**Kick-off memo: quadcopter radio relay drone**

A regional emergency-communications service loses radio cover in valleys when masts fail. It wants a battery quadcopter that hovers with a radio relay until the mast is back. Its crews fly the aircraft and its own workshop pays for and does the repairs. We plan 120 a year, as a middle-priced product.

**Flight**
- Hover for 40 minutes on one charge with the radio on.
- Hold station in 15 m/s of wind, reach 19 m/s of airspeed, and work in showers.
- Weigh no more than 8.5 kg at take-off, so that one person can carry it.
- Touch down at 0.5 m/s every flight. A landing at 1 m/s with 1 m/s of drift must leave it flyable.

**What it carries (supplied)**
- One radio unit, 130 x 96 x 40 mm, 0.26 kg, 12 V, 25 W, on four M3 threads at 116 x 82 mm.
- Two 50 ohm antenna arrays, 11 mm high. Each has four 58 mm discs joined by narrow strips, on posts with M3 threads at 100 x 96 mm.
- The arrays' centres must be at least 330 mm apart. They must point to any bearing, and from 10° above to 35° below level, measured on a level aircraft.

**What it fits**
- The vehicle's locker is 580 x 580 mm and 560 mm high inside. Propellers may come off for stowage, and nothing else.
- Any joint that opens for stowage must need two separate hand actions to release.
- The service's chargers are for 12-cell lithium-ion packs: 50.4 V, 10 A, XT60 plug.

**Upkeep**
- The crew changes the battery without tools while the aircraft stands on the ground.
- The workshop replaces a damaged rotor arm with hand tools.
- The radio technician can take the radio equipment away without opening the flight electronics.

Processes and suppliers are open.

# The design

## What forty minutes costs

My mass budget is 6.5 kg, but the pieces add up to about 7.5 kg: pack 2.9, frame with radio 2.35, four arms 1.25, rotors 0.5, antennas 0.5. I size everything at 7.5 kg, or 74 N.

Four 15 inch propellers sweep 0.114 m² each. Ideal hover power is 74 N x 8.1 m/s = 600 W. At 56 % from battery to air, plus 40 W of electronics, that is 1,110 W. A 12S3P pack holds 43.2 V x 19.5 Ah = 842 Wh, enough for 45 minutes; 40 minutes take 88 % of it.

At the controllers' 22 A limit each rotor should give 42 N at 43.2 V, so 168 N in all, 2.3 times the weight. From a full pack it is 46 N, which I use for strength. In hover each shaft takes about 240 W at 5,150 rpm, or 0.45 N m. The motor is rated for 0.8 lasting and 1.2 peak. Full thrust draws 90 A; the pack gives 78 A lasting and 117 A for 10 s.

| Choice | Taken | Alternative | Why it loses |
|---|---|---|---|
| Propeller | 15 inch | 12 inch | 1,380 W, 37 minutes |
| | | 18 inch | disc comes within 151 mm of the centre; the radio box's corner is at 170, in the same plane |
| Pack | 12S3P | 12S2P | 562 Wh at 910 W, 37 minutes |
| Stowage | arms fold sideways | fixed arms | needs about 605 mm; the locker has 580 |
| | | arms fold down | 184 mm of arm hangs from a tube only 181 mm above the floor |
| Bearing | aircraft turns | pan joint | a second drive, and feeds that twist |
| Tilt drive | servo through a linkage | servo on the bar | 1.85 N m against 1.1 lasting |

## Getting into the locker

Motors stand 380 mm from the centre. Each arm folds 90° about a vertical pin at radius 224, 24 mm beside the tube's middle. The square of motor axes shrinks from 537 to 433 mm. With propellers off and the aircraft turned about 36°, it needs roughly 530 x 530 mm, and 502 mm of height.

Full thrust bends the fold with 46 N x 0.156 m = 7.2 N m. If the 5 mm pin took it alone, its bushes, 15 mm apart, would each see 480 N, or 19 MPa. A sprung lever carries a roller up a 30° ramp and behind a keeper. A set screw forms the stop that the opened arm meets; adjusting it removes play and takes up wear. A turning catch then covers the lever's lip, so release takes two actions.

The root tube is 30 mm square with a 1 mm wall. At the outer deck spacer it sees 46 N x 0.22 m = 10 N m, about 13 MPa beside the hole. The hole's edge can see three times that, 39 MPa, against a fatigue strength near 95. A 1 m/s landing with drift bends the tube harder: 335 N x 0.064 m + 170 N x 0.18 m = 52 N m, or 68 MPa, which even tripled stays under the yield of 240. Strength holds in both; stiffness decides.

## Two sails on one bar

At 19 m/s each panel catches about 9 N (221 Pa x 0.033 m² x 1.2), 103 mm above the tilt axis. Both together make 1.85 N m. An 18 mm horn pulling a 30 mm lever passes 0.6 of that, 1.1 N m, to a servo good for 1.1 lasting and 3.2 peak.

The raw laminate tube isn't round enough to run in a bearing, so turned aluminium collars are bonded on and run in polymer bushes. A lug on the lever meets a stop 3° beyond each working limit, so unpowered panels can't fall onto the lid.

## Coming down hard

Four hollow rubber feet of about 60 N/mm each catch the weight. At 1 m/s the force is √(240,000 N/m x 7.5 kg) x 1 m/s = 1,340 N, or 18 g; I use 20 g for the pieces. The 18 x 0.8 mm leg has a section modulus of 178 mm³ and yields near 650 N sideways. I estimate 170 N for 1 m/s of drift.

The battery hangs lowest, between the legs, and slides out rearward. Radio and panels stay above the decks.

## Pieces

At 120 a year I avoid tooling.

| Pieces | Material | Process and what it asks |
|---|---|---|
| Lower deck; legs | aluminium 7075-T6 | laser, rounded openings; sawn tube |
| Upper deck, tray, catches, tilt link | aluminium 5052-H32 | laser; tray rims bent at radius 1.5; clinch nuts in the upper deck |
| Arm tubes, posts, blocks | aluminium 6061-T6 | sawn stock, drilled |
| Hinges, levers, motor mounts, module feet | aluminium 6061-T6 | milled; pin bores reamed in line |
| Bar collars; hinge pins, rollers | 6061-T6; stainless steel 303 | turned |
| Panel backs | 6061-T6, 0.8 mm | laser; clinch nuts give the threads |
| Box walls; crossbar, its ends, lid rib | phenolic laminate | routed flat; sawn |
| Covers, housings, sockets, brackets, clamps | PA12 | nylon powder printing, so hoods and bosses come free |
| Gaskets, battery pad | foam | cut by laser |
| Lever spring; distribution board | spring steel 301; FR4 | wound; four copper layers |

Motors, propellers, controllers, pack, servo, fan, sensors, antennas and connectors are bought.

## Leads that cross moving joints

The controllers' leads run inside the tubes and through 20 mm chamfered hinge bores. A loose turn between the deck spacers pays out as the arm folds. Rubber edging covers the edges of the tubes' slots.

Each panel's coaxial feed is 400 mm long. It leaves the box upward, clear of the rear propellers, with slack at both tilt stops. A 40 mm fan cools the radio. It draws air from under a hood, and the air leaves through the floor beside the decks and through slots high in the box's sides.

## Building and mending

Arms are built aside, laid on the lower deck and closed with the upper one, and a cover is screwed over its hatches. The battery box hangs below, the radio box stands above, and its lid arrives with crossbar, servo and panels fitted.

Four M4 screws, one nine-pin plug, one coaxial coupling and a tied cord free the radio box. Without a cover the boards would then lie bare in the upper deck's hatches, so a printed one, 0.8 mm thick, stays on over both. A notch in its front edge lets two leads pass. A whole arm then needs the cover's four M3 screws and three more M4 screws undone, and its leads unplugged. For a rear arm the battery box's side wall comes off first, because it stands right under the inner screw. For the battery, the crew undoes two thumb screws, two straps and one plug.

## Check against the brief

| Target | Verdict |
|---|---|
| 40 minutes | To be tested; 45 calculated at 7.5 kg, 44 at 7.7. If hover takes 1,700 W, only 30 |
| 15 m/s wind, 19 m/s airspeed | To be tested. At 19 m/s the panels drag 18 N; with as much again for the rest, thrust is 82 N of 168 |
| Showers | To be tested; the radio box has open side vents and the battery box open slots. If spray gets to the radio or the pack's plug, they need baffles |
| 8.5 kg | Not shown yet: about 7.7 kg with cables, 1.2 kg over my budget. The changes named below must fit into the last 0.8 kg, and into about 0.5 kg to keep the calculated 40 minutes, so the changed aircraft has to be weighed |
| 0.5 m/s touchdown | To be tested; about 9 g |
| 1 m/s with drift | Not shown yet, at 18 g. The tray should start to yield at its corner screws near 16 g and keep a slight set. It needs sheet thicker than 1.5 mm or more screws there, then a drop test |
| Radio and arrays | Met, on their own threads |
| Array centres, 330 mm | Met, 374 mm |
| 10° up, 35° down, any bearing | Met, 15° and 40° on a level aircraft |
| Locker | Met, about 530 x 530 x 502 mm |
| Two actions to release | Met: catch, then lever |
| Chargers | Met: 12S pack, XT60 lead |
| Battery without tools | Met |
| Arm with hand tools | Met |
| Radio equipment off alone | Partly met: the boards stay under their own cover, but the compass, the GNSS receiver and the link's second antenna go with the box. Question to the buyer: may all three leave with the box? |
| Middle price | Not costed; quotes for 120 a year have to be added up first |

Trade-offs I accept for the first build, unless a change is named:
- **Tilt reserve.** The servo has none at 19 m/s, and the drag is my estimate, so a servo with more lasting torque must be chosen. Facing 15 m/s of wind the aircraft leans about 17°, so the beam can't then rise above the horizon.
- **Arm vibration.** My estimates of the first bending mode run from 50 to 90 Hz, and hover turns at 82 to 90 Hz. Every propeller, spares too, is balanced before it is fitted, and the first aircraft stays on the ground until its arms have had a tap test. One that rings at hover speed may crack in flight, so it must be made stiffer, at some cost in mass.
- **Leg socket.** The printed socket should break near 210 N inward, before the leg, which is a thin margin over 170 N. A break could tip the aircraft with propellers turning, so the socket needs thicker walls. That need is missed so far: samples must be broken to show which wall gives first and how thick it has to be.
- **Fuses.** The main battery leads and the motor controllers' outlets have none. A short could start a fire: the pack needs a main fuse. It must hold at full thrust, because a blown one drops the aircraft, yet blow before a shorted controller's thinner leads burn. That need is missed so far: the pack's short-circuit current has to be found, and then a fuse that carries 90 A for seconds but opens at that current before the 2.5 mm² leads overheat.
- **Folding.** With propellers on, the folded aircraft still sweeps a circle of about 1,000 mm.

The model that follows lacks the thicker socket walls, the main fuse, the stronger tray and the stronger servo. Before its release the arms must be tapped, and all four changes drawn in, with any stiffening that the taps call for.

design.py (build123d, millimetres) builds the pieces and their assembly, and ends with product, the parts list, where each made piece names the folder of its shop programs. Its other words: bodies: what moves as one, the first standing still; joins: how the copies of a body hold; joints: a tree, each at 0 in the pose drawn; stops: copies that meet at the end of a range; loops: pins that close a linkage; followers: pushed along until they touch; springs: their two ends; cables: drawn only; order: each copy with the way it comes from, and how far; show: about six seconds of the product at work; yearly: how many are made in a year; spec: the ratings, loads, sizes and flows of such a product; drives: what moves each axis; balances: it walks, flies, swims or balances. Part 1 of 4:

FILE: design.py
"""Relay quadcopter: four folding arms, a battery box below, a radio box and two tilting panels above. The nose is at -x."""
import math

from build123d import *


# Screws
M25_CLEAR, M3_CLEAR, M3_CLOSE, M4_CLEAR = 2.9, 3.4, 3.2, 4.5
BUTTON_HEAD = {2.5: (4.7, 1.4, 1.5), 3: (5.7, 1.65, 2), 4: (7.6, 2.2, 2.5)}  # ISO 7380: across, high, key
CAP_HEAD = {3: (5.5, 3, 2.5), 4: (7, 4, 3)}  # ISO 4762
SHOULDER_D, SHOULDER_L, SHOULDER_THREAD = 4, 4, 4
WAVE_T = 0.9  # the wave washer as fitted; it is drawn as a plain ring
INSERT_D, INSERT_L, TAPPING_PILOT = 4, 4, 2.3
THUMB_D, THUMB_H, THUMB_L, THUMB_GROOVES = 12, 2.5, 6, 24
CLINCH_HOLE, CLINCH_SHANK, CLINCH_D, CLINCH_H = 4.2, 0.75, 6.3, 1.5  # the sheet flows into an undercut in the shank, which isn't drawn
SPRING_PIN_D, SPRING_PIN_L, SPRING_PIN_WALL, SPRING_PIN_SLOT = 3, 16, 0.3, 0.4  # ISO 13337

# Arms; a radius is measured along the arm from the aircraft's centre
ARM_Z = 181
ARM_ANGLES = (45, 135, 225, 315)
MOTOR_R, FOLD_R = 380, 224
TUBE, ROOT_WALL, OUTER_WALL, TUBE_CORNER = 30, 1, 0.8, 4
ROOT_R = 96
SPACER_R, SPACER_D, SPACER_HOLE = (106, 160), 8, 8.1  # the spacers are bonded into the tube
BOLT_Z = 8  # each socket is bonded to its tube, and pegged above and below the middle
SLEEVE_D, SLEEVE_HOLE = 5, 5.1  # sleeves across the tube carry the clamping force of the leg's bolts
LEAD_SLOT_R, LEAD_SLOT, LEAD_SLOT_CORNER, SLOT_EDGING = (256, 309), (14, 12), 3.5, (0.5, 1)

# Folding hinge; its origin is the middle of the face where the halves meet
BLOCK, SOCKET_PLAY, LEAD_IN = 34, 0.2, 0.5  # the play is the glue's gap
FIXED_L, MOVING_L, END_WALL, CABLE_BORE, CABLE_CHAMFER = 33, 23, 5, 20, 1
FIXED_BOLT_X, MOVING_BOLT_X = -26, 17.5
PIN_Y, PIN_D, PIN_PLAY, PIN_HEAD_D, PIN_LEAD = 24, 5, 0.04, 8, 0.4
PIN_THREAD, PIN_THREAD_Z, PIN_KEY, PIN_KEY_DEEP = 4, (16, 24), 3, 3.5
DISC_D, DISC_BORE, DISC_H = 8, 4.2, 0.85  # two nested disc springs press the knuckle with 420 N, and 0.5 N m of friction holds a folded arm; drawn as one ring
LUG_R, LUG_ROOT, LUG_BLEND, KNUCKLE_H, RELIEF_R, RELIEF_CORNER = 6.8, 12, 3.5, 18, 3, 3.2
BUSH_D, BUSH_L, BUSH_FLANGE, BUSH_T, KNUCKLE_PLAY = 7, 5, 11, 1, 0.2
FOLD_ANGLE, PARKED = 90, 60  # for folding, one blade of each propeller is parked at this angle to its arm
KEEPER_L, KEEPER_W, KEEPER_TOP, RAMP_FOOT, RAMP_ANGLE = 9, 22, 22, 17.5, 30  # the shut lever rides up the ramp as the arm opens
FACE_GAP, STOP_AT, STOP_L, STOP_SQUEEZE = 0.3, (-11, 11), 5, 0.04  # the stop screw takes up all play, so that the roller goes over centre under load
CATCH_X, CATCH_POST_D, CATCH_Z = -27, 9, 20.5
CATCH_R, CATCH_NOSE, CATCH_TAIL, CATCH_W, CATCH_T, CATCH_TURN = 5, 9, 14, 7, 3, 90
BOSS_GAP, BOSS_TOP, PLUNGER_Z, NOTCH_ROOT = 0.2, 26, 22.6, 4  # a sprung ball holds the catch shut and open
PLUNGER_D, PLUNGER_L, PLUNGER_BALL, PLUNGER_STROKE = 4, 9, 2.5, 0.8
PIVOT_X, PIVOT_Z, DOWEL_D, DOWEL_L = 17, 20.5, 3, 35
DOWEL_PRESS, DOWEL_RUN, SHOULDER_RUN = 2.97, 3.03, 4.05
EAR_L, EAR_Y, EAR_W, EAR_TOP = 6, 10.4, 6.8, 23.5
ROLLER_D, ROLLER_L = 5, 27
LEVER_NOSE, LEVER_TAIL, LEVER_TOP, LEVER_SKIN, LEVER_CHEEK, LEVER_WALL, LEVER_OPEN = -17.5, 24, 26.5, 1.5, 3, 2, 30
LEVER_SEAT_X, LEVER_RELIEF, LEVER_TAB_X, LEVER_TAB = 1.5, 0.3, -7, (10, 4, 3)  # it rests on the moving half only; a finger lifts it by the tab
LIP_L, LIP_LOW, LIP_GAP, LEVER_CORNER, LEVER_BEVEL = 4, 18, 0.3, 2.2, 2
SPRING_WIRE, SPRING_R, SPRING_TURNS, SPRING_PITCH, SPRING_LEG, SPRING_FREE = 1.2, 2.5, 8, 1.3, 5.5, -40  # 100 N mm when shut

# Legs
LEG_D, LEG_WALL, LEG_SPLAY, LEG_X, LEG_TOP, LEG_L = 18, 0.8, 5, -14, -21, 147.5  # a leg yields at 650 N sideways; catching at 1 m/s of drift gives 170 N
SADDLE_CHEEK, SADDLE_CHEEK_L, SADDLE_TOP, SADDLE_FLOOR = 3, 17, 13, 4
HEEL_L, HEEL_RIB, HEEL_DROP = 15, 4, 24  # the heel under the tube takes a side load on the foot
LEG_GRIP, LEG_BORE, LEG_BOSS_D, PINCH_X, PINCH_DOWN, PINCH_W = 24, 18.2, 28, -14, 18, 14
SLIT = 2.5  # a pinch clamp closes by 0.8 on the diameter
FORK_L, FORK_W, FORK_CHEEK, FORK_CORNER = 22, 20, 3, 5
FOOT_D, FOOT_TOP_D, FOOT_BORE, FOOT_H, FOOT_EDGE = 26, 23, 17.4, 26, 3
FOOT_CELL_D, FOOT_SKIN = 13, 3

# Motor mount; its origin is on the motor's axis, at the arm's middle
MOUNT_BACK, MOUNT_NOSE, MOUNT_SOCKET, MOUNT_WALL, MOUNT_BOLT_X = -61, 27, 24, 3, -49.5
MOUNT_PLATE, MOUNT_BOSS_D, MOUNT_BLEND, NOSE_W, PAD_D, PAD_TOP = 3, 43, 6.5, 30, 40, 19
SKIRT_T, SKIRT_H, SKIRT_END = 1.6, 9, 8  # two ribs under the plate's edges
MOTOR_PCD, SHAFT_HOLE, MOUNT_BORE = 30, 22, 24
PHASE_HOLE, PHASE_BORE, PHASE_HOLE_X = 9, 6.5, -27  # the phase leads rise behind the pad, and enter between the legs of the motor's base
HOUSING_WALL, HOUSING_LOW, HOUSING_CHIN, HOUSING_SUMP_D, HOUSING_SUMP = 1, -16, -3, 17, 5
HOUSING_PANEL, HOUSING_SCALLOP = (0.8, 23, 13), 3.5
HOUSING_SCREWS = [(22.5, 0), (-28, 10.5)]
COLLAR_R, COLLAR_L, COLLAR_WALL, COLLAR_HOOD, COLLAR_EAR = 312, 12, 2.4, 7, 8
ESC_R, ESC_L, ESC_W, ESC_T = 282, 36, 22, 8

# Motor 5015 and propeller 15 x 7
BELL_D, BELL_LOW, BELL_RING, BELL_TOP, PROP_SEAT, SEAT_D = 58, 14.5, 33, 36, 42, 20
STATOR_D, STATOR_Z, STATOR_H, STATOR_BORE, SLOTS, POLES, SPOKES = 50, 16, 15, 20, 12, 14, 6
SHAFT_D, STUD_L, BEARING_D, BEARING_H, BEARING_Z = 8, 26, 16, 5, (4, 26)
HUB_D, HUB_H, PROP_PITCH, NUT_H = 28, 11, 178, 15
BLADE = [(9, 13, 8), (20, 17, 6.5), (40, 28, 4.6), (68, 35, 3.8), (98, 31, 3.1), (130, 25, 2.5), (160, 18, 1.9), (179, 13, 1.4), (187, 9, 1.1), (190.5, 3, 0.7)]  # radius, chord, thickness
PROP_ANGLES = (40, 20, 10, 98)

# Decks
DECK_T, ROUTER_CORNER = 1.5, 6
LOBE_R, LOBE_W, WAIST_Y = 173, 38, 79
UPPER_NOSE = [(-100, 46), (-120, 38), (-138, 20), (-138, 0)]
LOWER_NOSE = [(-112, 56), (-142, 36), (-142, 0)]
UPPER_TAIL, LOWER_TAIL = 100, 130
BOARD_X, BOARD_L, BOARD_W, BOARD_T, BOARD_HOLES, BOARD_LIFT = 36, 84, 72, 1.6, (76, 64), 6
BOARD_HATCH = 90  # the board lifts out through the upper deck
BOARD_CORNER, OUTLET_X, OUTLET_PITCH = 3, 21, 7.2  # XT60
PLUG_X, MODULE_PLUG_Y, SENSE_PLUG_Y, LINK_PLUG_Y = -32.8, 14, -4, -19.25  # upright sockets under the hatch
FC_X, FC_SIZE, FC_H, FC_HOLES = -36, 38, 8, 30.5
FC_HATCH = (64, 76, 10)
HATCH_GAP, HATCH_WALL, HATCH_H, HATCH_NOTCH = 0.7, 0.8, 5.6, (8, 38)  # one cover closes both hatches while the radio box is away; two leads pass its notch
HATCH_EAR, HATCH_EAR_T, HATCH_EAR_AT = (10, 14, 3), 1.6, [(-60, 44), (36, 51)]
DAMPER_D, DAMPER_H, DAMPER_TAP = 8, 12, 4.3
CAMERA_X, CAMERA_D, CAMERA_TIP_D, CAMERA_H, CAMERA_HOLES = -86, 38, 28, 62, 24
GUARD_X, GUARD_W, GUARD_H, GUARD_BAR = -112, 86, 50, 8
RANGER_AT, LINK_AT = (-80, 40), (-72, -24)
ARMING_AT, ARMING_ANGLE, ARMING_D, ARMING_L, TIE_W, TIE_T = (-126, -26), -37, 13, 30, 3.6, 1
LEAD_HOLE_X, LEAD_HOLE, DECK_EDGING = 112, (20, 84), (0.8, 2.5)
TAIL_FLARE_Y = 56  # from here the lower deck runs straight to the arm's lobe, past the battery's rear post
NOSE_WINDOW_AT, NOSE_WINDOW = (-120, 10), (28, 38)
DIPOLE_AT, DIPOLE_D, DIPOLE_L, DIPOLE_STUD, DIPOLE_EAR = (32, 112), 8, 100, 8, 16  # the link's main antenna hangs upright on the far side, clear ahead and astern

# Battery box
CRATE_X0, CRATE_X1, CRATE_W, CRATE_TOP, CRATE_WALL, BAND_H = -64, 128, 150, 150, 1, 22
TRAY_Z, TRAY_T, TRAY_RIM, TRAY_BEND, TRAY_SCREW_Z = 42, 1.5, 13, 1.5, 8.5
END_RIM_W, END_RIM_GAP = 140, 1
SILL, TONGUE_Y, TONGUE_W, TONGUE_L = 4, 40, 12, 4  # the rear wall is a door: two tongues stand in the tray's sill, two thumb screws hold it
POST, CRATE_POST_TAP, CRATE_END_SCREWS = 6, 9, (20, 84)
VENT_ROW = range(-45, 46, 15)
BAND_T, SEAM_X, SEAM_W, SEAM_DEEP = 1.5, 83, 1, 0.3
TAB_X, TAB_W, TAB_T, TAB_REACH, TAB_H, TAB_SEAT = (-4, 68), 16, 4, 18, 14, 2.2
GUIDE_W, GUIDE_H, GUIDE_PLAY = 12, 12, 0.4
PACK_X, PACK_L, PACK_W, PACK_H, PAD_T = 21, 155, 114, 82, 3
STRAP_Y, STRAP_W, STRAP_T = 28, 20, 1
PACK_SOCKET, XT90, XT90_PITCH, XT90_IN, XT90_GRIP = (67, 0), (21, 10, 22), 11, 9, 0.06
CHARGE_AT, CHARGE_HOLE, CHARGE_BORE = (-48, 108), 25, 19  # the charging plug passes through the door's grommet
GROMMET_HOLE, GROMMET_RIM, GROMMET_LIP, GROMMET_FLANGE = 12, 2, 0.8, 2

# Radio box
BOX_X0, BOX_X1, BOX_W, BOX_TOP, BOX_WALL, FLOOR_T, LID_T, BOX_LIFT = -97, 135, 208, 294, 1, 1, 1.5, 8
SEAL_T, SEAL_GAP, LID_SEAL_W, LID_DRIP, SEAL_PLAY = 1.5, 1, 4, 1, 0.2  # closed-cell foam, squeezed by a third; the lid seats on posts and blocks, and overhangs the walls
MODULE_FOOT_W, MODULE_FOOT_T, MODULE_FOOT_SEAT, MODULE_FOOT_SINK = 10, 3, 6, (5.2, 2)  # the walls stand on four feet over the arms; their screws lie outside the box
FLOOR_PADS, FLOOR_PAD_D = [(-28, 52), (88, 52), (-89, 34)], 10  # pairs of pads carry radio and converter on the upper deck
FLOOR_VENT, FLOOR_VENT_Y = (124, 28), 82  # air and water leave beside the decks
POST_SCREWS_X, POST_SCREWS_Y, POST_TAP = 11, 15, 6
EDGE_BLOCK_L, EDGE_BLOCK_H, EDGE_BLOCK_STAGGER, FRONT_BLOCK_Y, SIDE_BLOCK_X = 12, 8, 3, 42, -76
LID_RIB_W, LID_RIB_H, LID_RIB_GAP = 7, 10, 1
FRONT_COAX, SIDE_COAX, REAR_COAX, SERVICE_AT = (32, 267), (7, 219), (62, 250), (-8, 263)
COAX_THREAD, COAX_FLAT, COAX_COUPLING, COAX_PIN = 9.5, 4.05, 11.1, 1.3  # TNC, 50 ohm: coupling 7/16-28, panel thread 3/8-32 with a flat
COAX_NOSE, COAX_FLANGE, COAX_SHANK, COAX_TAIL, SERVICE_THREAD = 11, 3, 7, 12, 16
SMA_THREAD, SMA_FLAT, SMA_FLATS, SMA_WASHER = 6.35, 2.75, 8, 14  # SMA, 50 ohm: 1/4-36 with a flat
JACK_FLANGE, JACK_BODY, JACK_FERRULE = (11, 2), (6, 9), (3.8, 17)  # across and long, behind the wall; the ferrule is crimped on the cable's braid
MODULE_SOCKET_AT, MODULE_PLUG_ANGLE, MODULE_THREAD, MODULE_FLAT = (117, 54), 215, 15, 6.7  # the module's only lead plugs in under the tail, where a hand reaches it
MODULE_FLANGE, MODULE_BODY, MODULE_PLUG_D, MODULE_PLUG_L, MODULE_SPOUT, MODULE_SPOUT_Z = (19, 2), (12, 11), 19, 23, (10, 24), 16
LID_SOCKET_AT, LID_SOCKET, LID_PLUG, LID_PLUG_IN = (50, 270), (18, 9, 18), (15, 6, 16), 8  # the lid's leads part here, on the far wall
VENT_AT, VENT_L, VENT_W = (-33, 286), 38, 5
RADIO_X, RADIO_L, RADIO_W, RADIO_H, RADIO_HOLES = 30, 130, 96, 32, (116, 82)
CONVERTER_AT, CONVERTER_HOLES = (-66, -30), 44
COMPASS_AT, COMPASS_H = (-66, 262), 7  # on the far wall, away from the battery's leads
FAN_Z, FAN_SIZE, FAN_T, FAN_HOLES, FAN_BORE, FAN_HUB, GRILLE_PITCH = 243, 40, 10, 32, 37.4, 21, 7.5  # it blows along the radio's ribs
HOOD_W, HOOD_H, HOOD_DEEP, HOOD_WALL, HOOD_ROOF, HOOD_BOSS, FAN_SCREW_L = 56, 52, 13, 1, 6, 6.4, 19  # the fan breathes from below, under a hood
GNSS_AT, GNSS_SIZE, GNSS_H, GNSS_HOLE = (100, -55), 28, 10, 6
LID_GROMMET, SERVO_LEAD_D, SERVO_LEAD_Y = (-6, 24), 3.2, 2.2

# Crossbar and tilt drive
BAR_X, BAR_Z, BAR_D, BAR_BORE, BAR_L = -54, 310, 16, 12, 288  # the panels' clamps are set against its ends
BAR_END_D, BAR_END_BORE, BAR_END_L, BAR_TIP = 12, 9, 118, 231
BAR_GLUE, BAR_SEAT_DEEP, BAR_PIN_Y = 0.3, 32, 132  # raw tube is 0.13 over or under its size: what sits on it or in it is bonded with this play, and nothing runs on it
BRACKET_Y, BRACKET_W, BRACKET_FOOT, BRACKET_T, BRACKET_EYE, BRACKET_SCREW = 66, 16, 38, 3, 26, 30
OUTRIGGER_W, OUTRIGGER_L, OUTRIGGER_T = 20, 35, 2
BAR_BUSH_BORE, BAR_BUSH_D, BAR_BUSH_L, BAR_BUSH_FLANGE = 18, 20, 17, 26
BAR_COLLAR_D, BAR_COLLAR_L, BAR_COLLAR_Y, JOURNAL_PLAY, JOURNAL_L, JOURNAL_LEAD = 22, 14, 49.9, 0.06, 15, 0.3  # each collar's turned neck runs in a bush
BAR_BAND_D, BAR_BAND_L, BAR_BAND_Y = 19, 14, (-11, 9, 29)
CRANK, CRANK_ANGLE, CRANK_Y, CRANK_HUB_D, CRANK_FLATS, CRANK_HUB_W, CRANK_T, CRANK_TIP = 30, 55, -37, 23, 20, 16, 6, 10
CRANK_BOLT = 11  # the lever is bonded to the crossbar, and bolted through it
LINK_L, LINK_T, LINK_W, SERVO_BEHIND = 74, 3, 9, 80
HORN = 18  # against the lever's 30, the servo feels 0.6 of the panels' moment: 0.7 N m in the rated wind of 15 m/s, and its lasting 1.1 N m at 19 m/s
TILT_RANGE, TILT_STOPS = (-15, 40), (-18, 43)  # the controller's limits and the stops beyond them
STOP_LUG_W, STOP_LUG_R, TILT_STOP_L, TILT_STOP_H, TILT_STOP_RAIL, TILT_STOP_SCREW = 6, 15.2, 46, 7.5, 4.5, 18.5
SERVO_L, SERVO_W, SERVO_EARS, SERVO_EAR_T, SERVO_HOLES, SERVO_UP, SERVO_DOWN, SERVO_AXIS = 40.4, 20, 54.5, 2.5, (49.5, 10), 10, 26.7, 10.1
HORN_LOW, HORN_TOP, SPLINE_D, SPLINE_TOP = 12, 17, 5.9, 15.4
CRADLE_T, CRADLE_L, CRADLE_FOOT, CRADLE_SCREWS = 8, 62, 24, 50

# Panels; their origin is the middle of the back plate's inner face
PANEL_Y, PANEL_Z, PANEL_BACK_X = 187, 413, -47
PANEL_W, PANEL_H, PANEL_RIM, PANEL_WALL, PANEL_BACK_T, PANEL_SCREW_IN = 186, 178, 7, 0.8, 0.8, 7
PANEL_CORNER, PANEL_SEAL_IN, PANEL_SEAL_W, DRAIN_X, DRAIN_Z, DRAIN_D = 2.5, 1, 3, 70, 4.2, 3  # a seal behind the rim, and two drains in the lower edge
LOBE_PITCH, LOBE_D, LOBE_H, LOBE_DRAFT, LOBE_EDGE, LOBE_BLEND = (100, 96), 75, 15, 6, 2.5, 1.5
PLATEAU_W, PLATEAU_L, PLATEAU_H, RIB_H, RIB_CORNER = 142, 126, 8, 1.5, 1.5
RIB = [(0, 14), (26, 14), (34, 7), (34, -8), (16, -23), (12, -20), (0, 1)]
RIB_WINDOW = [(6, 3), (27, 3), (27, -6), (18, -14)]
PATCH_D, PATCH_LIFT, PATCH_T = 58, 8, 0.5
CLAMP_PITCH, CLAMP_W, CLAMP_EYE, CLAMP_T, CLAMP_SCREWS = 74, 12, 18, 6, (-78, -58)
CLAMP_PINCH, CLAMP_EAR = 9.2, 13  # from the crossbar's middle to the pinch bolt and to the ear's end
CLAMP_BORE = 12.2  # reamed; pins through the tube keep the panel's aim and hold it on, and the pinch takes out the play
STUB_AT, STUB_BASE, STUB_D, STUB_L = (63, -68), (14, 8), 7, 43  # the link's second antenna, behind the near panel, covers the side that the battery hides
WRAP_D, WRAP_TURNS = 15, 7

# Sizes that follow from those above
HALF = BLOCK / 2
SOCKET = TUBE + SOCKET_PLAY
ROOT_L = FOLD_R - END_WALL - ROOT_R
OUTER_R = FOLD_R + END_WALL
OUTER_L = MOTOR_R + MOUNT_BACK + MOUNT_SOCKET - OUTER_R
MOUNT_STEP = MOUNT_BACK + MOUNT_SOCKET + MOUNT_WALL
LUG_Z = KNUCKLE_H / 2 + BUSH_T
RELIEF_Y = PIN_Y - LUG_R - RELIEF_R
ROLLER_X = -KEEPER_L - ROLLER_D / 2
RAMP_L = (KEEPER_TOP - RAMP_FOOT) / math.tan(math.radians(RAMP_ANGLE))
BOSS_Y = CATCH_R + BOSS_GAP
CATCH_OVER = math.degrees(math.acos(CATCH_R / math.hypot(BOSS_Y, CATCH_POST_D / 2)) - math.atan2(CATCH_POST_D / 2, BOSS_Y))  # past each notch, until a flank meets the boss
BALL_Y = NOTCH_ROOT + PLUNGER_BALL / math.sqrt(2)
BALL_IN = BALL_Y - PLUNGER_BALL / 2 - BOSS_Y + PLUNGER_STROKE
LOWER_Z, UPPER_Z = ARM_Z - TUBE / 2 - DECK_T, ARM_Z + TUBE / 2
BAY_Z = LOWER_Z + DECK_T
BOX_Z = UPPER_Z + DECK_T + BOX_LIFT
BOX_X, BOX_L = (BOX_X0 + BOX_X1) / 2, BOX_X1 - BOX_X0
WALL_Z, LID_Z = BOX_Z + FLOOR_T, BOX_TOP - LID_T
BOX_POST_L, WALL_H = LID_Z - WALL_Z, LID_Z - SEAL_GAP - WALL_Z
BOX_POST = (BOX_L / 2 - BOX_WALL - POST / 2, BOX_W / 2 - BOX_WALL - POST / 2)
CRATE_X, CRATE_L = (CRATE_X0 + CRATE_X1) / 2, CRATE_X1 - CRATE_X0
CRATE_Z = TRAY_Z + TRAY_T + TRAY_BEND
CRATE_H, CRATE_POST_L = CRATE_TOP - CRATE_Z, LOWER_Z - CRATE_Z
CRATE_POST = (CRATE_L / 2 - CRATE_WALL - POST / 2, CRATE_W / 2 - CRATE_WALL - POST / 2)
CRATE_SIDE_SCREWS = (TRAY_Z + TRAY_SCREW_Z - CRATE_Z, CRATE_H - BAND_H / 2)
PACK_Z = TRAY_Z + TRAY_T + PAD_T
SERVO_MID = SERVO_AXIS - SERVO_L / 2
BAR_COLLAR_BORE = CRANK_BORE = BAR_D + BAR_GLUE
BAR_SEAT_D, JOURNAL_D = BAR_END_D + BAR_GLUE, BAR_BUSH_BORE - JOURNAL_PLAY
SIDES = (-1, 1)
UP = (Align.CENTER, Align.CENTER, Align.MIN)
DOWN = (Align.CENTER, Align.CENTER, Align.MAX)


def polar(radius, degrees, across=0):
    a = math.radians(degrees)
    return radius * math.cos(a) - across * math.sin(a), radius * math.sin(a) + across * math.cos(a)


def corners(a, b, centre=(0, 0)):
    return [(centre[0] + i * a, centre[1] + j * b) for i in SIDES for j in SIDES]


def both_sides(half):
    """An outline that is symmetric about the x axis, from its half that starts and ends on that axis."""
    return half[1:-1] + [(x, -y) for x, y in half[-2:0:-1]]


def facing(point, way):
    """A place whose z axis points that way."""
    return Location(Plane(origin=point, z_dir=way))


SPACER_AT = [polar(r, a) for a in ARM_ANGLES for r in SPACER_R]
MOTOR_SCREWS = [polar(MOTOR_PCD / 2, a) for a in ARM_ANGLES]
CRATE_POST_AT = corners(*CRATE_POST, (CRATE_X, 0))
BOARD_SCREWS = corners(BOARD_HOLES[0] / 2, BOARD_HOLES[1] / 2, (BOARD_X, 0))
FC_SCREWS = corners(FC_HOLES / 2, FC_HOLES / 2, (FC_X, 0))
HATCH_SCREWS = [(x, s * y) for x, y in HATCH_EAR_AT for s in SIDES]
NOSE_SCREWS = [(CAMERA_X, s * CAMERA_HOLES / 2) for s in SIDES] + [(GUARD_X, s * (GUARD_W - GUARD_BAR) / 2) for s in SIDES]
RADIO_SCREWS = corners(RADIO_HOLES[0] / 2, RADIO_HOLES[1] / 2, (RADIO_X, 0))
CONVERTER_SCREWS = [(CONVERTER_AT[0], CONVERTER_AT[1] + s * CONVERTER_HOLES / 2) for s in SIDES]
SERVO_X, SERVO_Y = BAR_X + SERVO_BEHIND, CRANK_Y + HORN_TOP
LID_RIB_Y, LID_RIB_L = SERVO_Y + CRADLE_FOOT - 6, BOX_L - 2 * (BOX_WALL + POST + LID_RIB_GAP)
TILT_STOP_SCREWS = [(s * TILT_STOP_SCREW, CRANK_Y + (CRANK_T - TILT_STOP_RAIL) / 2) for s in SIDES]
LID_BOLTS = [(BAR_X + x, y) for x, y in corners(BRACKET_SCREW, BRACKET_Y) + TILT_STOP_SCREWS]
CRADLE_BOLTS = [(SERVO_X - SERVO_MID + s * CRADLE_SCREWS / 2, LID_RIB_Y) for s in SIDES]
EDGE_BLOCKS = [Pos(BOX_X, 0) * Rot(0, 0, a) * Pos(BOX_POST[a % 180 // 90], 0) for a in (0, 90, 180, 270)]  # x points at the wall
EDGE_BLOCKS += [Pos(0, s * FRONT_BLOCK_Y) * EDGE_BLOCKS[2] for s in SIDES] + [Pos(SIDE_BLOCK_X - BOX_X, 0) * at for at in EDGE_BLOCKS[1::2]]
LID_SCREWS = corners(*BOX_POST, (BOX_X, 0)) + [tuple((at * Pos(0, EDGE_BLOCK_STAGGER)).position)[:2] for at in EDGE_BLOCKS]
MODULE_SEAT_X = BOX_POST[0] - BOX_X  # the front feet lie under the posts, the rear ones under the floor's blocks
MODULE_SEATS = [(math.copysign(MODULE_SEAT_X, x), math.copysign(BOX_POST[1], y)) for x, y in SPACER_AT[1::2]]
MODULE_FOOT_L = math.dist(SPACER_AT[1], MODULE_SEATS[0])
FLOOR_BLOCKS = [Pos(MODULE_SEAT_X + s * EDGE_BLOCK_STAGGER, s * BOX_POST[1]) * Rot(0, 0, 90 * s) for s in SIDES]
FLOOR_SCREWS = LID_SCREWS[2:4]
TAB_SCREWS = [(x - CRATE_X, CRATE_SIDE_SCREWS[0]) for x in TAB_X]
PANEL_SCREWS = corners(PANEL_W / 2 - PANEL_SCREW_IN, PANEL_H / 2 - PANEL_SCREW_IN)
LOBES = corners(LOBE_PITCH[0] / 2, LOBE_PITCH[1] / 2)
CLAMP_HOLES = [(s * CLAMP_PITCH / 2, y) for s in SIDES for y in CLAMP_SCREWS]


# ---------------------------------------------------------------- arms

def tube_section(wall):
    with BuildSketch() as section:
        RectangleRounded(TUBE, TUBE, TUBE_CORNER)
        RectangleRounded(TUBE - 2 * wall, TUBE - 2 * wall, TUBE_CORNER - wall, mode=Mode.SUBTRACT)
    return Plane.YZ * section.sketch


def socket_room(mouth, way, depth):
    """The room for a 30 mm square tube, with its lead-in."""
    plane = Plane((mouth, 0, 0), x_dir=(0, 1, 0), z_dir=(way, 0, 0))
    with BuildPart() as room:
        with BuildSketch(plane):
            RectangleRounded(SOCKET, SOCKET, TUBE_CORNER + SOCKET_PLAY / 2)
        extrude(amount=depth)
        with BuildSketch(plane):
            RectangleRounded(SOCKET + 2 * LEAD_IN, SOCKET + 2 * LEAD_IN, TUBE_CORNER + SOCKET_PLAY / 2 + LEAD_IN)
        extrude(amount=LEAD_IN, taper=45)
    return room.part


def bolt_holes(*places, d=M3_CLOSE):
    with BuildPart() as holes:
        with BuildSketch(Plane.XZ):
            with Locations(*[(x, s * BOLT_Z) for x in places for s in SIDES]):
                Circle(d / 2)
        extrude(amount=BLOCK, both=True)
    return holes.part


def cable_bore(first, last):
    """The way for the leads through an end wall, with both edges broken."""
    r, wide = CABLE_BORE / 2, CABLE_BORE / 2 + CABLE_CHAMFER
    with BuildPart() as bore:
        with BuildSketch():
            Polygon((first, 0), (last, 0), (last, wide), (last - CABLE_CHAMFER, r), (first + CABLE_CHAMFER, r), (first, wide), align=None)
        revolve(axis=Axis.X)
    return bore.part


def make_root_tube():
    with BuildPart() as tube:
        extrude(tube_section(ROOT_WALL), amount=ROOT_L)
        with Locations(*[(r - ROOT_R, 0) for r in SPACER_R]):
            Cylinder(SPACER_HOLE / 2, TUBE, mode=Mode.SUBTRACT)
        add(bolt_holes(FOLD_R + FIXED_BOLT_X - ROOT_R, d=SLEEVE_HOLE), mode=Mode.SUBTRACT)
    return tube.part


def make_outer_tube():
    with BuildPart() as tube:
        extrude(tube_section(OUTER_WALL), amount=OUTER_L)
        add(bolt_holes(FOLD_R + MOVING_BOLT_X - OUTER_R, MOTOR_R + MOUNT_BOLT_X - OUTER_R), mode=Mode.SUBTRACT)
        with BuildSketch(Plane.XZ):  # ways for the controller's leads
            with Locations(*[(r - OUTER_R, 0) for r in LEAD_SLOT_R]):
                RectangleRounded(*LEAD_SLOT, LEAD_SLOT_CORNER)
        extrude(amount=TUBE, mode=Mode.SUBTRACT)
    return tube.part


def edging(size, corner, panel, thick, lip):
    """Rubber strip that keeps leads off an opening's cut edge."""
    def outline(grow):
        return RectangleRounded(size[0] + 2 * grow, size[1] + 2 * grow, corner + grow, mode=Mode.PRIVATE)

    with BuildPart() as strip:
        for outer, inner, rise, mode in ((lip, -thick, panel / 2 + thick, Mode.ADD), (2 * lip, 0, panel / 2, Mode.SUBTRACT)):
            with BuildSketch():
                add(outline(outer))
                add(outline(inner), mode=Mode.SUBTRACT)
            extrude(amount=rise, both=True, mode=mode)
    return strip.part


def make_slot_grommet():
    return edging(LEAD_SLOT, LEAD_SLOT_CORNER, OUTER_WALL, *SLOT_EDGING)


def hinge_plan(length, lug):
    """A hinge half from above, lying toward -x; lug: none, "round" or "stop"."""
    with BuildSketch() as plan:
        Rectangle(length, BLOCK, align=(Align.MAX, Align.CENTER))
        if lug:
            stop = PIN_Y - HALF
            with BuildLine():
                if lug == "stop":  # the flat that the folded arm meets
                    ThreePointArc((0, PIN_Y - LUG_R), Vector(0, PIN_Y) + Vector(polar(LUG_R, -45)), (LUG_R, PIN_Y))
                    Polyline((LUG_R, PIN_Y), (stop, PIN_Y + RELIEF_R), (stop, PIN_Y + stop), (-stop, PIN_Y + stop), (-LUG_ROOT, HALF), (-LUG_ROOT, 0), (0, 0), (0, PIN_Y - LUG_R))
                else:
                    flank = Vector(0, PIN_Y) + Vector(polar(LUG_R, 160))
                    ThreePointArc((0, PIN_Y - LUG_R), (LUG_R, PIN_Y), flank)
                    Polyline(flank, (2 - LUG_ROOT, HALF), (2 - LUG_ROOT, 0), (0, 0), (0, PIN_Y - LUG_R))
            make_face()
            fillet([v for v in plan.vertices() if abs(v.Y - HALF) < 0.01 and -LUG_ROOT - 1 < v.X < -1], LUG_BLEND)
        else:
            with Locations((0, RELIEF_Y)):
                Rectangle(2 * RELIEF_R, BLOCK, align=(Align.CENTER, Align.MIN), mode=Mode.SUBTRACT)
        with Locations((0, RELIEF_Y)):
            Circle(RELIEF_R, mode=Mode.SUBTRACT)
    return plan.sketch


def make_fixed_hinge():
    plan = hinge_plan(FIXED_L, "stop")
    gap = 2 * LUG_Z + KNUCKLE_PLAY
    with BuildPart() as half:
        extrude(plan, amount=HALF, both=True)
        with Locations((0, HALF, LUG_Z)):  # the gap for the knuckle
            Box(2 * FIXED_L, BLOCK, gap, align=(Align.CENTER, Align.MIN, Align.MAX), mode=Mode.SUBTRACT)
        with BuildSketch(Plane.XZ.offset(-RELIEF_Y)):
            with Locations((-RELIEF_R, LUG_Z)):
                RectangleRounded(BLOCK, gap, RELIEF_CORNER, align=(Align.MIN, Align.MAX))
        extrude(amount=-BLOCK, mode=Mode.SUBTRACT)
        with BuildSketch(Plane.XZ):  # the keeper that the lever's roller climbs and drops behind
            Polygon((-KEEPER_L, HALF), (0, HALF), (0, RAMP_FOOT), (-RAMP_L, KEEPER_TOP), (-KEEPER_L, KEEPER_TOP), align=None)
        extrude(amount=KEEPER_W / 2, both=True)
        with Locations((CATCH_X, 0, HALF)):  # the catch's seat, and the boss for its ball plunger
            Cylinder(CATCH_POST_D / 2, CATCH_Z - HALF, align=UP)
            Box(CATCH_POST_D, BOSS_Y, CATCH_Z - HALF, align=(Align.CENTER, Align.MIN, Align.MIN))
            with Locations((0, BOSS_Y)):
                Box(CATCH_POST_D, PLUNGER_L, BOSS_TOP - HALF, align=(Align.CENTER, Align.MIN, Align.MIN))
        with Locations(facing((CATCH_X, BOSS_Y, PLUNGER_Z), (0, 1, 0))):
            Cylinder(PLUNGER_D / 2, PLUNGER_L, align=UP, mode=Mode.SUBTRACT)
        with Locations((CATCH_X, 0, CATCH_Z)):
            Hole(1.5, CATCH_Z - TUBE / 2 + 1)
        add(socket_room(-FIXED_L, 1, FIXED_L - END_WALL), mode=Mode.SUBTRACT)
        add(cable_bore(-END_WALL, 0), mode=Mode.SUBTRACT)
        with Locations(facing((0, *STOP_AT), (1, 0, 0))):
            Hole(2, END_WALL)
        add(bolt_holes(FIXED_BOLT_X), mode=Mode.SUBTRACT)
        with Locations((0, PIN_Y)):
            Cylinder(PIN_D / 2, HALF, align=UP, mode=Mode.SUBTRACT)
            Cylinder(PIN_HEAD_D / 2, HALF, align=DOWN, mode=Mode.SUBTRACT)
    return half.part


def make_moving_hinge():
    plain, lugged = (mirror(hinge_plan(MOVING_L, lug), Plane.YZ) for lug in (None, "round"))
    with BuildPart() as half:
        extrude(plain, amount=HALF, both=True)
        extrude(lugged, amount=KNUCKLE_H / 2, both=True)
        with Locations(*[(PIVOT_X, s * EAR_Y, HALF) for s in SIDES]):  # ears for the lever
            Box(EAR_L, EAR_W, EAR_TOP - HALF, align=UP)
        with Locations((PIVOT_X, 0, PIVOT_Z)):
            Cylinder(DOWEL_RUN / 2, BLOCK, rotation=(90, 0, 0), mode=Mode.SUBTRACT)
        add(socket_room(MOVING_L, -1, MOVING_L - END_WALL), mode=Mode.SUBTRACT)
        with Locations((0, RELIEF_Y)):  # the face stands back, and meets the stop screw only
            Box(FACE_GAP, BLOCK, BLOCK, align=(Align.MIN, Align.MAX, Align.CENTER), mode=Mode.SUBTRACT)
        add(cable_bore(FACE_GAP, END_WALL), mode=Mode.SUBTRACT)
        add(bolt_holes(MOVING_BOLT_X, d=3), mode=Mode.SUBTRACT)
        with Locations((0, PIN_Y)):
            Cylinder(BUSH_D / 2, KNUCKLE_H, mode=Mode.SUBTRACT)  # H7 for the bushes
    return half.part


def make_hinge_pin():
    head, shank, (step, tip) = (PIN_HEAD_D - PIN_PLAY) / 2, (PIN_D - PIN_PLAY) / 2, PIN_THREAD_Z
    with BuildPart() as pin:  # its head runs in the lower lug and bears on the lower bush
        with BuildSketch(Plane.XZ) as section:
            Polygon((0, -HALF), (head, -HALF), (head, -LUG_Z), (shank, -LUG_Z), (shank, step - LEAD_IN), (PIN_THREAD / 2, step), (PIN_THREAD / 2, tip), (0, tip), align=None)
            chamfer(section.vertices().group_by(Axis.Y)[-1].sort_by(Axis.X)[-1], PIN_LEAD)
        revolve(axis=Axis.Z)
        with BuildSketch(Plane.XY.offset(-HALF)):
            RegularPolygon(PIN_KEY / 2, 6, major_radius=False)
        extrude(amount=PIN_KEY_DEEP, mode=Mode.SUBTRACT)
    return pin.part


def make_lock_lever():
    heel_r, low, wall = PIVOT_Z - HALF, HALF + LEVER_RELIEF, LEVER_NOSE + LEVER_WALL
    heel = Vector(PIVOT_X, PIVOT_Z) + Vector(polar(heel_r, LEVER_OPEN - 90))
    tail_z = heel.Y + (LEVER_TAIL - heel.X) * math.tan(math.radians(LEVER_OPEN))
    tab_l, tab_out, tab_t = LEVER_TAB
    with BuildPart() as lever:
        with BuildSketch(Plane.XZ):  # the heel's slope is the open stop
            with BuildLine():
                Polyline(heel, (LEVER_TAIL, tail_z), (LEVER_TAIL, LEVER_TOP), (LEVER_NOSE + LEVER_BEVEL, LEVER_TOP), (LEVER_NOSE, LEVER_TOP - LEVER_BEVEL), (LEVER_NOSE, LIP_LOW),
                         (wall, LIP_LOW), (wall, low), (LEVER_SEAT_X, low), (LEVER_SEAT_X, HALF), (PIVOT_X, HALF))
                RadiusArc((PIVOT_X, HALF), heel, -heel_r)
            make_face()
        extrude(amount=HALF, both=True)
        with Locations((LEVER_NOSE, 0, LIP_LOW)):  # the lip under the catch
            Box(LIP_L, BLOCK, CATCH_Z - LIP_GAP - LIP_LOW, align=(Align.MAX, Align.CENTER, Align.MIN))
        with BuildSketch(Plane.XY.offset(LEVER_TOP)) as tab:
            with Locations((LEVER_TAB_X, 0)):
                Rectangle(tab_l + 3 * LEVER_CORNER, BLOCK)
                with Locations((0, -HALF)):
                    RectangleRounded(tab_l, 2 * tab_out, 1.5)
            fillet([v for v in tab.vertices() if abs(v.Y + HALF) < 0.01 and abs(v.X - LEVER_TAB_X) < tab_l / 2 + 0.01], LEVER_CORNER)
        extrude(amount=-tab_t)
        with BuildSketch(Plane.XY.offset(HALF)):
            with Locations((wall, 0)):
                RectangleRounded(2 * LEVER_TAIL, BLOCK - 2 * LEVER_CHEEK, LEVER_CORNER, align=(Align.MIN, Align.CENTER))
        extrude(amount=LEVER_TOP - LEVER_SKIN - HALF, mode=Mode.SUBTRACT)
        with Locations((PIVOT_X, 0, PIVOT_Z), (ROLLER_X, 0, PIVOT_Z)):
            Cylinder(DOWEL_PRESS / 2, BLOCK, rotation=(90, 0, 0), mode=Mode.SUBTRACT)  # the dowels are pressed in
    return lever.part


def make_lock_roller():
    with BuildPart() as roller:
        Cylinder(ROLLER_D / 2, ROLLER_L)
        Cylinder(DOWEL_RUN / 2, ROLLER_L, mode=Mode.SUBTRACT)
    return roller.part


def spring_leg_angle(rise):
    """How far a leg spreads for its tip to lie that far from the coil's axis."""
    return math.degrees(math.asin((rise - SPRING_WIRE / 2) / math.hypot(SPRING_R, SPRING_LEG)) - math.atan2(SPRING_R, SPRING_LEG))


SPRING_LOW, SPRING_HIGH = spring_leg_angle(PIVOT_Z - HALF), spring_leg_angle(LEVER_TOP - LEVER_SKIN - PIVOT_Z)
SPRING_WOUND = 360 * SPRING_TURNS + 180 - SPRING_LOW - SPRING_HIGH
SPRING_H = SPRING_PITCH * SPRING_WOUND / 360
SPRING_TIPS = [(*polar(SPRING_LEG, SPRING_HIGH, SPRING_R), 0), (*polar(SPRING_LEG, -SPRING_LOW, -SPRING_R), SPRING_H)]


def make_lever_spring():
    coil = Helix(SPRING_PITCH, SPRING_H, SPRING_R).rotate(Axis.Z, SPRING_HIGH + 90)
    with BuildPart() as spring:
        with BuildLine() as wire:
            leg = Line(SPRING_TIPS[0], coil @ 0)
            add(coil)
            Line(coil @ 1, SPRING_TIPS[1])
        with BuildSketch(Plane(leg @ 0, z_dir=leg % 0)):
            Circle(SPRING_WIRE / 2)
        sweep(path=wire.wire(), is_frenet=True, transition=Transition.RIGHT)
    return spring.part


def make_safety_catch():
    inner = CATCH_W - CATCH_R
    with BuildPart() as catch:  # the nose covers the lever's lip, the tail is for the thumb; their flanks stop on the boss
        with BuildSketch() as plan:
            Circle(CATCH_R)
            with Locations((0, CATCH_R)):
                Rectangle(CATCH_NOSE, CATCH_W, align=(Align.MIN, Align.MAX))
            with Locations((-CATCH_R, 0)):
                Rectangle(CATCH_W, CATCH_TAIL, align=(Align.MIN, Align.MAX))
            fillet(plan.vertices().group_by(Axis.X)[-1], CATCH_W / 2 - 0.1)
            fillet(plan.vertices().group_by(Axis.Y)[0], inner)
            for angle in (90, 90 + CATCH_TURN):
                with Locations(Rot(0, 0, angle) * Pos(NOTCH_ROOT, 0) * Rot(0, 0, -45)):
                    Rectangle(CATCH_R, CATCH_R, align=(Align.MIN, Align.MIN), mode=Mode.SUBTRACT)
            Circle(SHOULDER_RUN / 2, mode=Mode.SUBTRACT)
        extrude(amount=CATCH_T)
    return catch.part


LEG_SEAT = Pos(LEG_X, 0, LEG_TOP) * Rot(0, -LEG_SPLAY, 0)  # the leg's top, in the hinge's coordinates

def make_leg_socket():
    outside = BLOCK + 2 * SADDLE_CHEEK
    with BuildPart() as socket:
        with Locations(LEG_SEAT):
            with Locations((0, 0, 2)):
                Cylinder(LEG_BOSS_D / 2, LEG_GRIP + 2, align=DOWN)
            with Locations((PINCH_X + 2, 0, 2)):  # pinch ears
                Box(14, PINCH_W, LEG_GRIP + 2, align=DOWN)
        for s in SIDES:  # the two cheeks on the outer side
            with BuildSketch(Plane(LEG_SEAT * TO_RIGHT).offset(s * (FORK_W - FORK_CHEEK) / 2)) as cheek:
                Rectangle(FORK_L, LEG_GRIP, align=(Align.MIN, Align.MAX))
                fillet(cheek.vertices().group_by(Axis.X)[-1], FORK_CORNER)
            extrude(amount=FORK_CHEEK / 2, both=True)
        with BuildSketch(Plane.XY.offset(-HALF)):  # the floor that the hinge stands on
            with Locations((-FIXED_L, 0)):
                RectangleRounded(FIXED_L - 0.5, BLOCK, 3, align=(Align.MIN, Align.CENTER))
        extrude(amount=-SADDLE_FLOOR)
        with Locations((-FIXED_L - LEAD_IN, 0, -TUBE / 2)):  # the heel, and the gusset under it
            Box(HEEL_L - LEAD_IN, PINCH_W, HALF - TUBE / 2, align=(Align.MAX, Align.CENTER, Align.MAX))
        with BuildSketch(Plane.XZ):
            Polygon((-FIXED_L - HEEL_L, -HALF), (-FIXED_L - HEEL_L, -HALF - 3), (3 - FIXED_L, -HALF - HEEL_DROP), (3 - FIXED_L, -HALF), align=None)
        extrude(amount=PINCH_W / 2, both=True)
        with Locations((-FIXED_L, 0, -HALF - SADDLE_FLOOR)):
            Box(HEEL_L, PINCH_W - 2 * HEEL_RIB, HEEL_DROP, align=(Align.MAX, Align.CENTER, Align.MAX), mode=Mode.SUBTRACT)
        with BuildSketch(Plane.YZ.offset(-FIXED_L)):  # cheeks, braced down to the boss
            Polygon(*[(y, z) for z, y in both_sides([(SADDLE_TOP, 0), (SADDLE_TOP, outside / 2), (-HALF - 3, outside / 2), (-HALF - 12, PINCH_W / 2), (-HALF - 12, 0)])], align=None)
            with Locations((0, -HALF)):
                Rectangle(BLOCK, BLOCK, align=(Align.CENTER, Align.MIN), mode=Mode.SUBTRACT)
        extrude(amount=SADDLE_CHEEK_L, dir=(1, 0, 0))
        with BuildSketch(Plane.XZ.offset(-outside / 2)):  # the cheeks' upper corners
            with Locations((-FIXED_L, SADDLE_TOP), (SADDLE_CHEEK_L - FIXED_L, SADDLE_TOP)):
                Rectangle(4, 4, rotation=45)
        extrude(amount=outside, mode=Mode.SUBTRACT)
        with Locations(LEG_SEAT):
            Cylinder(LEG_BORE / 2, LEG_GRIP + 1, align=DOWN, mode=Mode.SUBTRACT)
            with Locations((0, 0, -LEG_GRIP)):
                Cone(LEG_BORE / 2 + LEAD_IN, LEG_BORE / 2, LEAD_IN, align=UP, mode=Mode.SUBTRACT)
            with Locations((-LEG_BOSS_D / 2, 0, -2)):
                Box(LEG_BOSS_D, SLIT, LEG_GRIP, align=DOWN, mode=Mode.SUBTRACT)
            with Locations((PINCH_X, 0, -PINCH_DOWN)):
                Cylinder(M3_CLEAR / 2, LEG_BOSS_D, rotation=(90, 0, 0), mode=Mode.SUBTRACT)
            with Locations(*[facing((PINCH_X, s * PINCH_W / 2, -PINCH_DOWN), (0, s, 0)) for s in SIDES]):
                Cylinder(3.8, LEG_BOSS_D, align=UP, mode=Mode.SUBTRACT)
        add(bolt_holes(FIXED_BOLT_X, d=M3_CLEAR), mode=Mode.SUBTRACT)
    return socket.part


def make_leg():
    with BuildPart() as leg:
        Cylinder(LEG_D / 2, LEG_L, align=DOWN)
        Cylinder(LEG_D / 2 - LEG_WALL, LEG_L, align=DOWN, mode=Mode.SUBTRACT)
    return leg.part


def make_foot():
    splay = math.radians(LEG_SPLAY)
    sole = (ARM_Z + LEG_TOP - FOOT_EDGE - (FOOT_D / 2 - FOOT_EDGE) * math.sin(splay)) / math.cos(splay) + FOOT_EDGE - LEG_L
    with BuildPart() as foot:
        with BuildSketch(Plane.XZ) as section:
            Polygon((0, -sole), (FOOT_D / 2, -sole), (FOOT_D / 2, 2), (FOOT_TOP_D / 2, FOOT_H - sole), (FOOT_BORE / 2, FOOT_H - sole), (FOOT_BORE / 2, 0), (0, 0), align=None)
            fillet(section.vertices().group_by(Axis.Y)[0].sort_by(Axis.X)[-1], FOOT_EDGE)
            fillet(section.vertices().group_by(Axis.Y)[-1].sort_by(Axis.X)[-1], 1.5)
        revolve(axis=Axis.Z)
        Cylinder(FOOT_CELL_D / 2, sole - FOOT_SKIN, align=DOWN, mode=Mode.SUBTRACT)  # the leg stands on a washer in the ledge, which isn't drawn
    return foot.part


def mount_plan(back):
    with BuildSketch() as plan:
        with Locations((back, 0)):
            Rectangle(-back, BLOCK, align=(Align.MIN, Align.CENTER))
        Rectangle(MOUNT_NOSE, NOSE_W, align=(Align.MIN, Align.CENTER))
        Circle(MOUNT_BOSS_D / 2)
        fillet([v for v in plan.vertices() if abs(math.hypot(v.X, v.Y) - MOUNT_BOSS_D / 2) < 0.01 and abs(v.Y) > 1], MOUNT_BLEND)
        fillet(plan.vertices().group_by(Axis.X)[-1], 3)
    return plan.sketch


def skirt_plan():
    with BuildSketch() as plan:
        with Locations((MOUNT_STEP, 0)):
            Rectangle(SKIRT_END - MOUNT_STEP, BLOCK, align=(Align.MIN, Align.CENTER))
            RectangleRounded(-2 * MOUNT_BACK, BLOCK - 2 * SKIRT_T, MOUNT_BLEND, align=(Align.MIN, Align.CENTER), mode=Mode.SUBTRACT)
    return plan.sketch


def make_motor_mount():
    plan, skirts = mount_plan(MOUNT_BACK), skirt_plan()
    with BuildPart() as mount:
        extrude(Pos(0, 0, HALF) * plan, amount=-MOUNT_PLATE)
        extrude(Pos(0, 0, HALF - MOUNT_PLATE) * skirts, amount=-SKIRT_H)
        with Locations((MOUNT_BACK, 0)):
            Box(MOUNT_STEP - MOUNT_BACK, BLOCK, BLOCK, align=(Align.MIN, Align.CENTER, Align.CENTER))
        with Locations((0, 0, HALF)):
            Cylinder(PAD_D / 2, PAD_TOP - HALF, align=UP)
        add(socket_room(MOUNT_BACK, 1, MOUNT_SOCKET), mode=Mode.SUBTRACT)
        with Locations((MOUNT_STEP, 0)):
            Cylinder(MOUNT_BORE / 2, 2 * MOUNT_WALL + 1, rotation=(0, 90, 0), mode=Mode.SUBTRACT)
        add(bolt_holes(MOUNT_BOLT_X, d=3), mode=Mode.SUBTRACT)
        with BuildSketch(Plane.XY.offset(PAD_TOP)):
            Circle(SHAFT_HOLE / 2)
            with Locations((PHASE_HOLE_X, 0)):
                Circle(PHASE_HOLE / 2)
            with Locations(*MOTOR_SCREWS):  # motor base: four M4 on a 30 mm circle
                Circle(M4_CLEAR / 2)
            with Locations(*HOUSING_SCREWS):
                Circle(1.5)
        extrude(amount=HALF - MOUNT_PLATE - PAD_TOP, mode=Mode.SUBTRACT)
    return mount.part


def make_motor_grommet():
    return grommet(MOUNT_PLATE, PHASE_HOLE, PHASE_BORE)


def housing_body(plan, inset):
    with BuildPart() as body:
        with BuildSketch(Plane.XZ) as side:
            Polygon((MOUNT_BACK, inset - HALF + 2), (MOUNT_STEP, inset - HALF + 2), (-10, HOUSING_LOW + inset), (8, HOUSING_LOW + inset), (MOUNT_NOSE + 1, HOUSING_CHIN + 1.3 * inset), (MOUNT_NOSE + 1, HALF - MOUNT_PLATE), (MOUNT_BACK, HALF - MOUNT_PLATE), align=None)
            fillet([v for v in side.vertices() if abs(v.X) < 11], 12)
        extrude(amount=MOUNT_BOSS_D, both=True)
        extrude(plan, amount=BLOCK, both=True, mode=Mode.INTERSECT)
        with Locations((0, 0, HOUSING_LOW - HOUSING_SUMP + inset)):
            Cone(HOUSING_SUMP_D / 2 - 0.5 - inset, HOUSING_SUMP_D / 2 + 0.5 - inset, 2 * HOUSING_SUMP, align=UP)
        fillet(body.edges().group_by(Axis.Z)[0], 2 - inset)
    return body.part


def make_motor_housing():
    top, (proud, wide, high) = HALF - MOUNT_PLATE, HOUSING_PANEL
    outside, room = housing_body(mount_plan(MOUNT_STEP + 0.3), 0), housing_body(offset(mount_plan(MOUNT_STEP - 5), -HOUSING_WALL), HOUSING_WALL)
    notches = offset(skirt_plan(), 0.3)
    with BuildPart() as housing:
        add(outside)
        add(room, mode=Mode.SUBTRACT)
        with Locations(*[(x, y, top) for x, y in HOUSING_SCREWS]):  # screw wells
            Cylinder(4.3, BLOCK + 4, align=DOWN)
        add(outside, mode=Mode.INTERSECT)
        extrude(Pos(0, 0, top) * notches, amount=-SKIRT_H - 0.3, mode=Mode.SUBTRACT)
        with BuildSketch(Plane.YZ.offset(MOUNT_NOSE)):  # the raised panel on the nose, scalloped at its upper corners
            with Locations((0, (top + HOUSING_CHIN) / 2)):
                Rectangle(wide, high)
                with Locations(*[(s * wide / 2, high / 2) for s in SIDES]):
                    Circle(HOUSING_SCALLOP, mode=Mode.SUBTRACT)
        extrude(amount=proud)
        with Locations((MOUNT_NOSE - 4.5, -NOSE_W / 2 + 0.5, 4)):  # blister beside the nose
            Box(7, 8.5, 12, align=(Align.CENTER, Align.MAX, Align.CENTER))
        chamfer(housing.faces().filter_by(Plane.XZ).sort_by(Axis.Y)[0].edges(), 1.5)
        with Locations(*[(x, y, top - 3) for x, y in HOUSING_SCREWS]):
            Cylinder(3.1, BLOCK + 4, align=DOWN, mode=Mode.SUBTRACT)
            Cylinder(M3_CLEAR / 2, 3, align=UP, mode=Mode.SUBTRACT)
        with Locations((0, 0, HOUSING_LOW)):
            Cylinder(1.5, 4 * HOUSING_SUMP, mode=Mode.SUBTRACT)  # drain
    return housing.part


COLLAR_BOLT_Y = TUBE / 2 + COLLAR_WALL + COLLAR_EAR / 2 - 0.4


def make_arm_collar():
    outside = TUBE + 2 * COLLAR_WALL
    with BuildPart() as collar:
        with BuildSketch(Plane.YZ):
            RectangleRounded(outside, outside, TUBE_CORNER)
            with Locations((-TUBE / 2, 0)):  # the hood over the motor's leads
                RectangleRounded(2 * (COLLAR_HOOD + COLLAR_WALL), LEAD_SLOT[1] + 4 * COLLAR_WALL, 3)
            with Locations((outside / 2, 0)):
                RectangleRounded(2 * COLLAR_EAR, PINCH_W, 1)
            RectangleRounded(TUBE, TUBE, TUBE_CORNER, mode=Mode.SUBTRACT)
            with Locations((-TUBE / 2, 0)):
                RectangleRounded(2 * COLLAR_HOOD, LEAD_SLOT[1] + 4, 2, mode=Mode.SUBTRACT)
            Rectangle(TUBE, SLIT, align=(Align.MIN, Align.CENTER), mode=Mode.SUBTRACT)
        extrude(amount=COLLAR_L / 2, both=True)
        with Locations((0, COLLAR_BOLT_Y)):
            Cylinder(M3_CLEAR / 2, PINCH_W, mode=Mode.SUBTRACT)
    return collar.part


def make_motor_controller():
    with BuildPart() as esc:
        Box(ESC_L, ESC_T, ESC_W, align=(Align.CENTER, Align.MAX, Align.CENTER))
        fillet(esc.edges().filter_by(Axis.X).group_by(Axis.Y)[0], 3)
        with Locations((2, -ESC_T, 0)):  # cooling ribs under the sleeve
            with GridLocations(4, 0, 6, 1):
                Box(1.6, 2, ESC_W - 7)
    return esc.part


# ---------------------------------------------------------------- motor and propeller

def make_motor_base():
    with BuildPart() as base:
        with BuildSketch(Plane.XZ):
            rim, core = PAD_D / 2, STATOR_BORE / 2
            Polygon((BEARING_D / 2, 0), (rim, 0), (rim, 3), (rim - 1.5, 7), (rim + 1, BELL_LOW - 3), (rim + 1, BELL_LOW - 2), (core, BELL_LOW - 2), (core, STATOR_Z + STATOR_H), (BEARING_D / 2, STATOR_Z + STATOR_H), align=None)
        revolve(axis=Axis.Z)
        with Locations((0, 0, BEARING_Z[0] + BEARING_H)):  # shoulders between the bearings
            Cylinder(BEARING_D / 2, BEARING_Z[1] - BEARING_Z[0] - BEARING_H, align=UP)
            Cylinder(BEARING_D / 2 - 1, BEARING_Z[1], align=UP, mode=Mode.SUBTRACT)
        with Locations((0, 0, 8)):
            with PolarLocations(PAD_D / 2, 4):
                Box(12, 11, 10, mode=Mode.SUBTRACT)  # air ways between the four legs
        with Locations(*MOTOR_SCREWS):
            Cylinder(2, 7, align=UP, mode=Mode.SUBTRACT)
    return base.part


def make_motor_stator():
    with BuildPart() as stator:
        with BuildSketch(Plane.XY.offset(STATOR_Z)):
            Circle(STATOR_D / 2)
            with PolarLocations(STATOR_D / 2 - 4, SLOTS, 15):
                Rectangle(14, 1.8, mode=Mode.SUBTRACT)
            Circle(STATOR_BORE / 2, mode=Mode.SUBTRACT)
        extrude(amount=STATOR_H)
        with Locations((0, 0, STATOR_Z + STATOR_H / 2)):  # the coils' heads
            with PolarLocations(STATOR_D / 2 - 6.5, SLOTS):
                Box(9, 5.4, STATOR_H + 4.6)
    return stator.part


def make_motor_bearing():
    with BuildPart() as bearing:
        Cylinder(BEARING_D / 2, BEARING_H, align=UP)
        Cylinder(SHAFT_D / 2 + 0.02, BEARING_H, align=UP, mode=Mode.SUBTRACT)
    return bearing.part


def make_motor_ring():
    with BuildPart() as ring:
        with BuildSketch(Plane.XY.offset(BELL_LOW)):
            Circle(BELL_D / 2)
            Circle(STATOR_D / 2 + 0.3, mode=Mode.SUBTRACT)
            with PolarLocations(STATOR_D / 2 + 1, POLES):  # gaps between the magnets
                Rectangle(3, 2.4, mode=Mode.SUBTRACT)
        extrude(amount=BELL_RING - BELL_LOW)
    return ring.part


def make_motor_bell():
    with BuildPart() as bell:
        with BuildSketch(Plane.XZ):
            rim, seat, shaft, top = BELL_D / 2, SEAT_D / 2, SHAFT_D / 2, BEARING_Z[1] + BEARING_H + 0.1
            Polygon((0, 1.5), (shaft + 1.5, 1.5), (shaft + 1.5, BEARING_Z[0] - 0.1), (shaft, BEARING_Z[0] - 0.1), (shaft, top), (shaft + 1.5, top), (shaft + 1.5, BELL_TOP - 1), (seat, BELL_TOP - 1), (rim - 2.5, BELL_RING + 1), (rim - 2.5, BELL_RING), (rim, BELL_RING),
                    (rim, BELL_TOP - 1), (rim - 1, BELL_TOP), (rim - 3, BELL_TOP), (seat + 1, BELL_TOP + 1.5), (seat, PROP_SEAT), (shaft, PROP_SEAT), (shaft, PROP_SEAT + STUD_L), (0, PROP_SEAT + STUD_L), align=None)
        revolve(axis=Axis.Z)
        with BuildSketch(Plane.XY.offset(BELL_RING)):  # windows between the spokes
            Circle(BELL_D / 2 - 3.2)
            Circle(SEAT_D / 2 + 2.5, mode=Mode.SUBTRACT)
            with PolarLocations(BELL_D / 4, SPOKES):
                Rectangle(BELL_D / 2, 4.5, mode=Mode.SUBTRACT)
        extrude(amount=PROP_SEAT, mode=Mode.SUBTRACT)
    return bell.part


def blade_section(radius, chord, thick, hand):
    pitch = min(math.degrees(math.atan2(PROP_PITCH, 2 * math.pi * radius)), 14 + radius * 0.3)

    def point(along, up):
        y, z = polar((0.45 - along) * chord, pitch, up * thick)
        return radius, hand * y, HUB_H / 2 + z

    back = [point(*p) for p in ((1, 0), (0.65, 0.48), (0.3, 0.62), (0.07, 0.36), (0, 0))]
    face = [point(*p) for p in ((0, 0), (0.08, -0.26), (0.35, -0.36), (0.7, -0.2), (1, 0))]
    return Wire([Edge.make_spline(side, parameters=[0, 1, 2, 2.7, 3] if side is back else [0, 0.3, 1, 2, 3]) for side in (back, face)])


def propeller(hand):
    blade = Solid.make_loft([blade_section(*row, hand) for row in BLADE])
    with BuildPart() as prop:
        Cylinder(HUB_D / 2, HUB_H, align=UP)
        fillet(prop.edges().group_by(Axis.Z)[-1], 0.8)
        with PolarLocations(0, 3):
            add(blade)
        Cylinder(SHAFT_D / 2 + 0.03, HUB_H, align=UP, mode=Mode.SUBTRACT)
    return prop.part


def make_propeller_ccw():
    return propeller(1)


def make_propeller_cw():
    return propeller(-1)
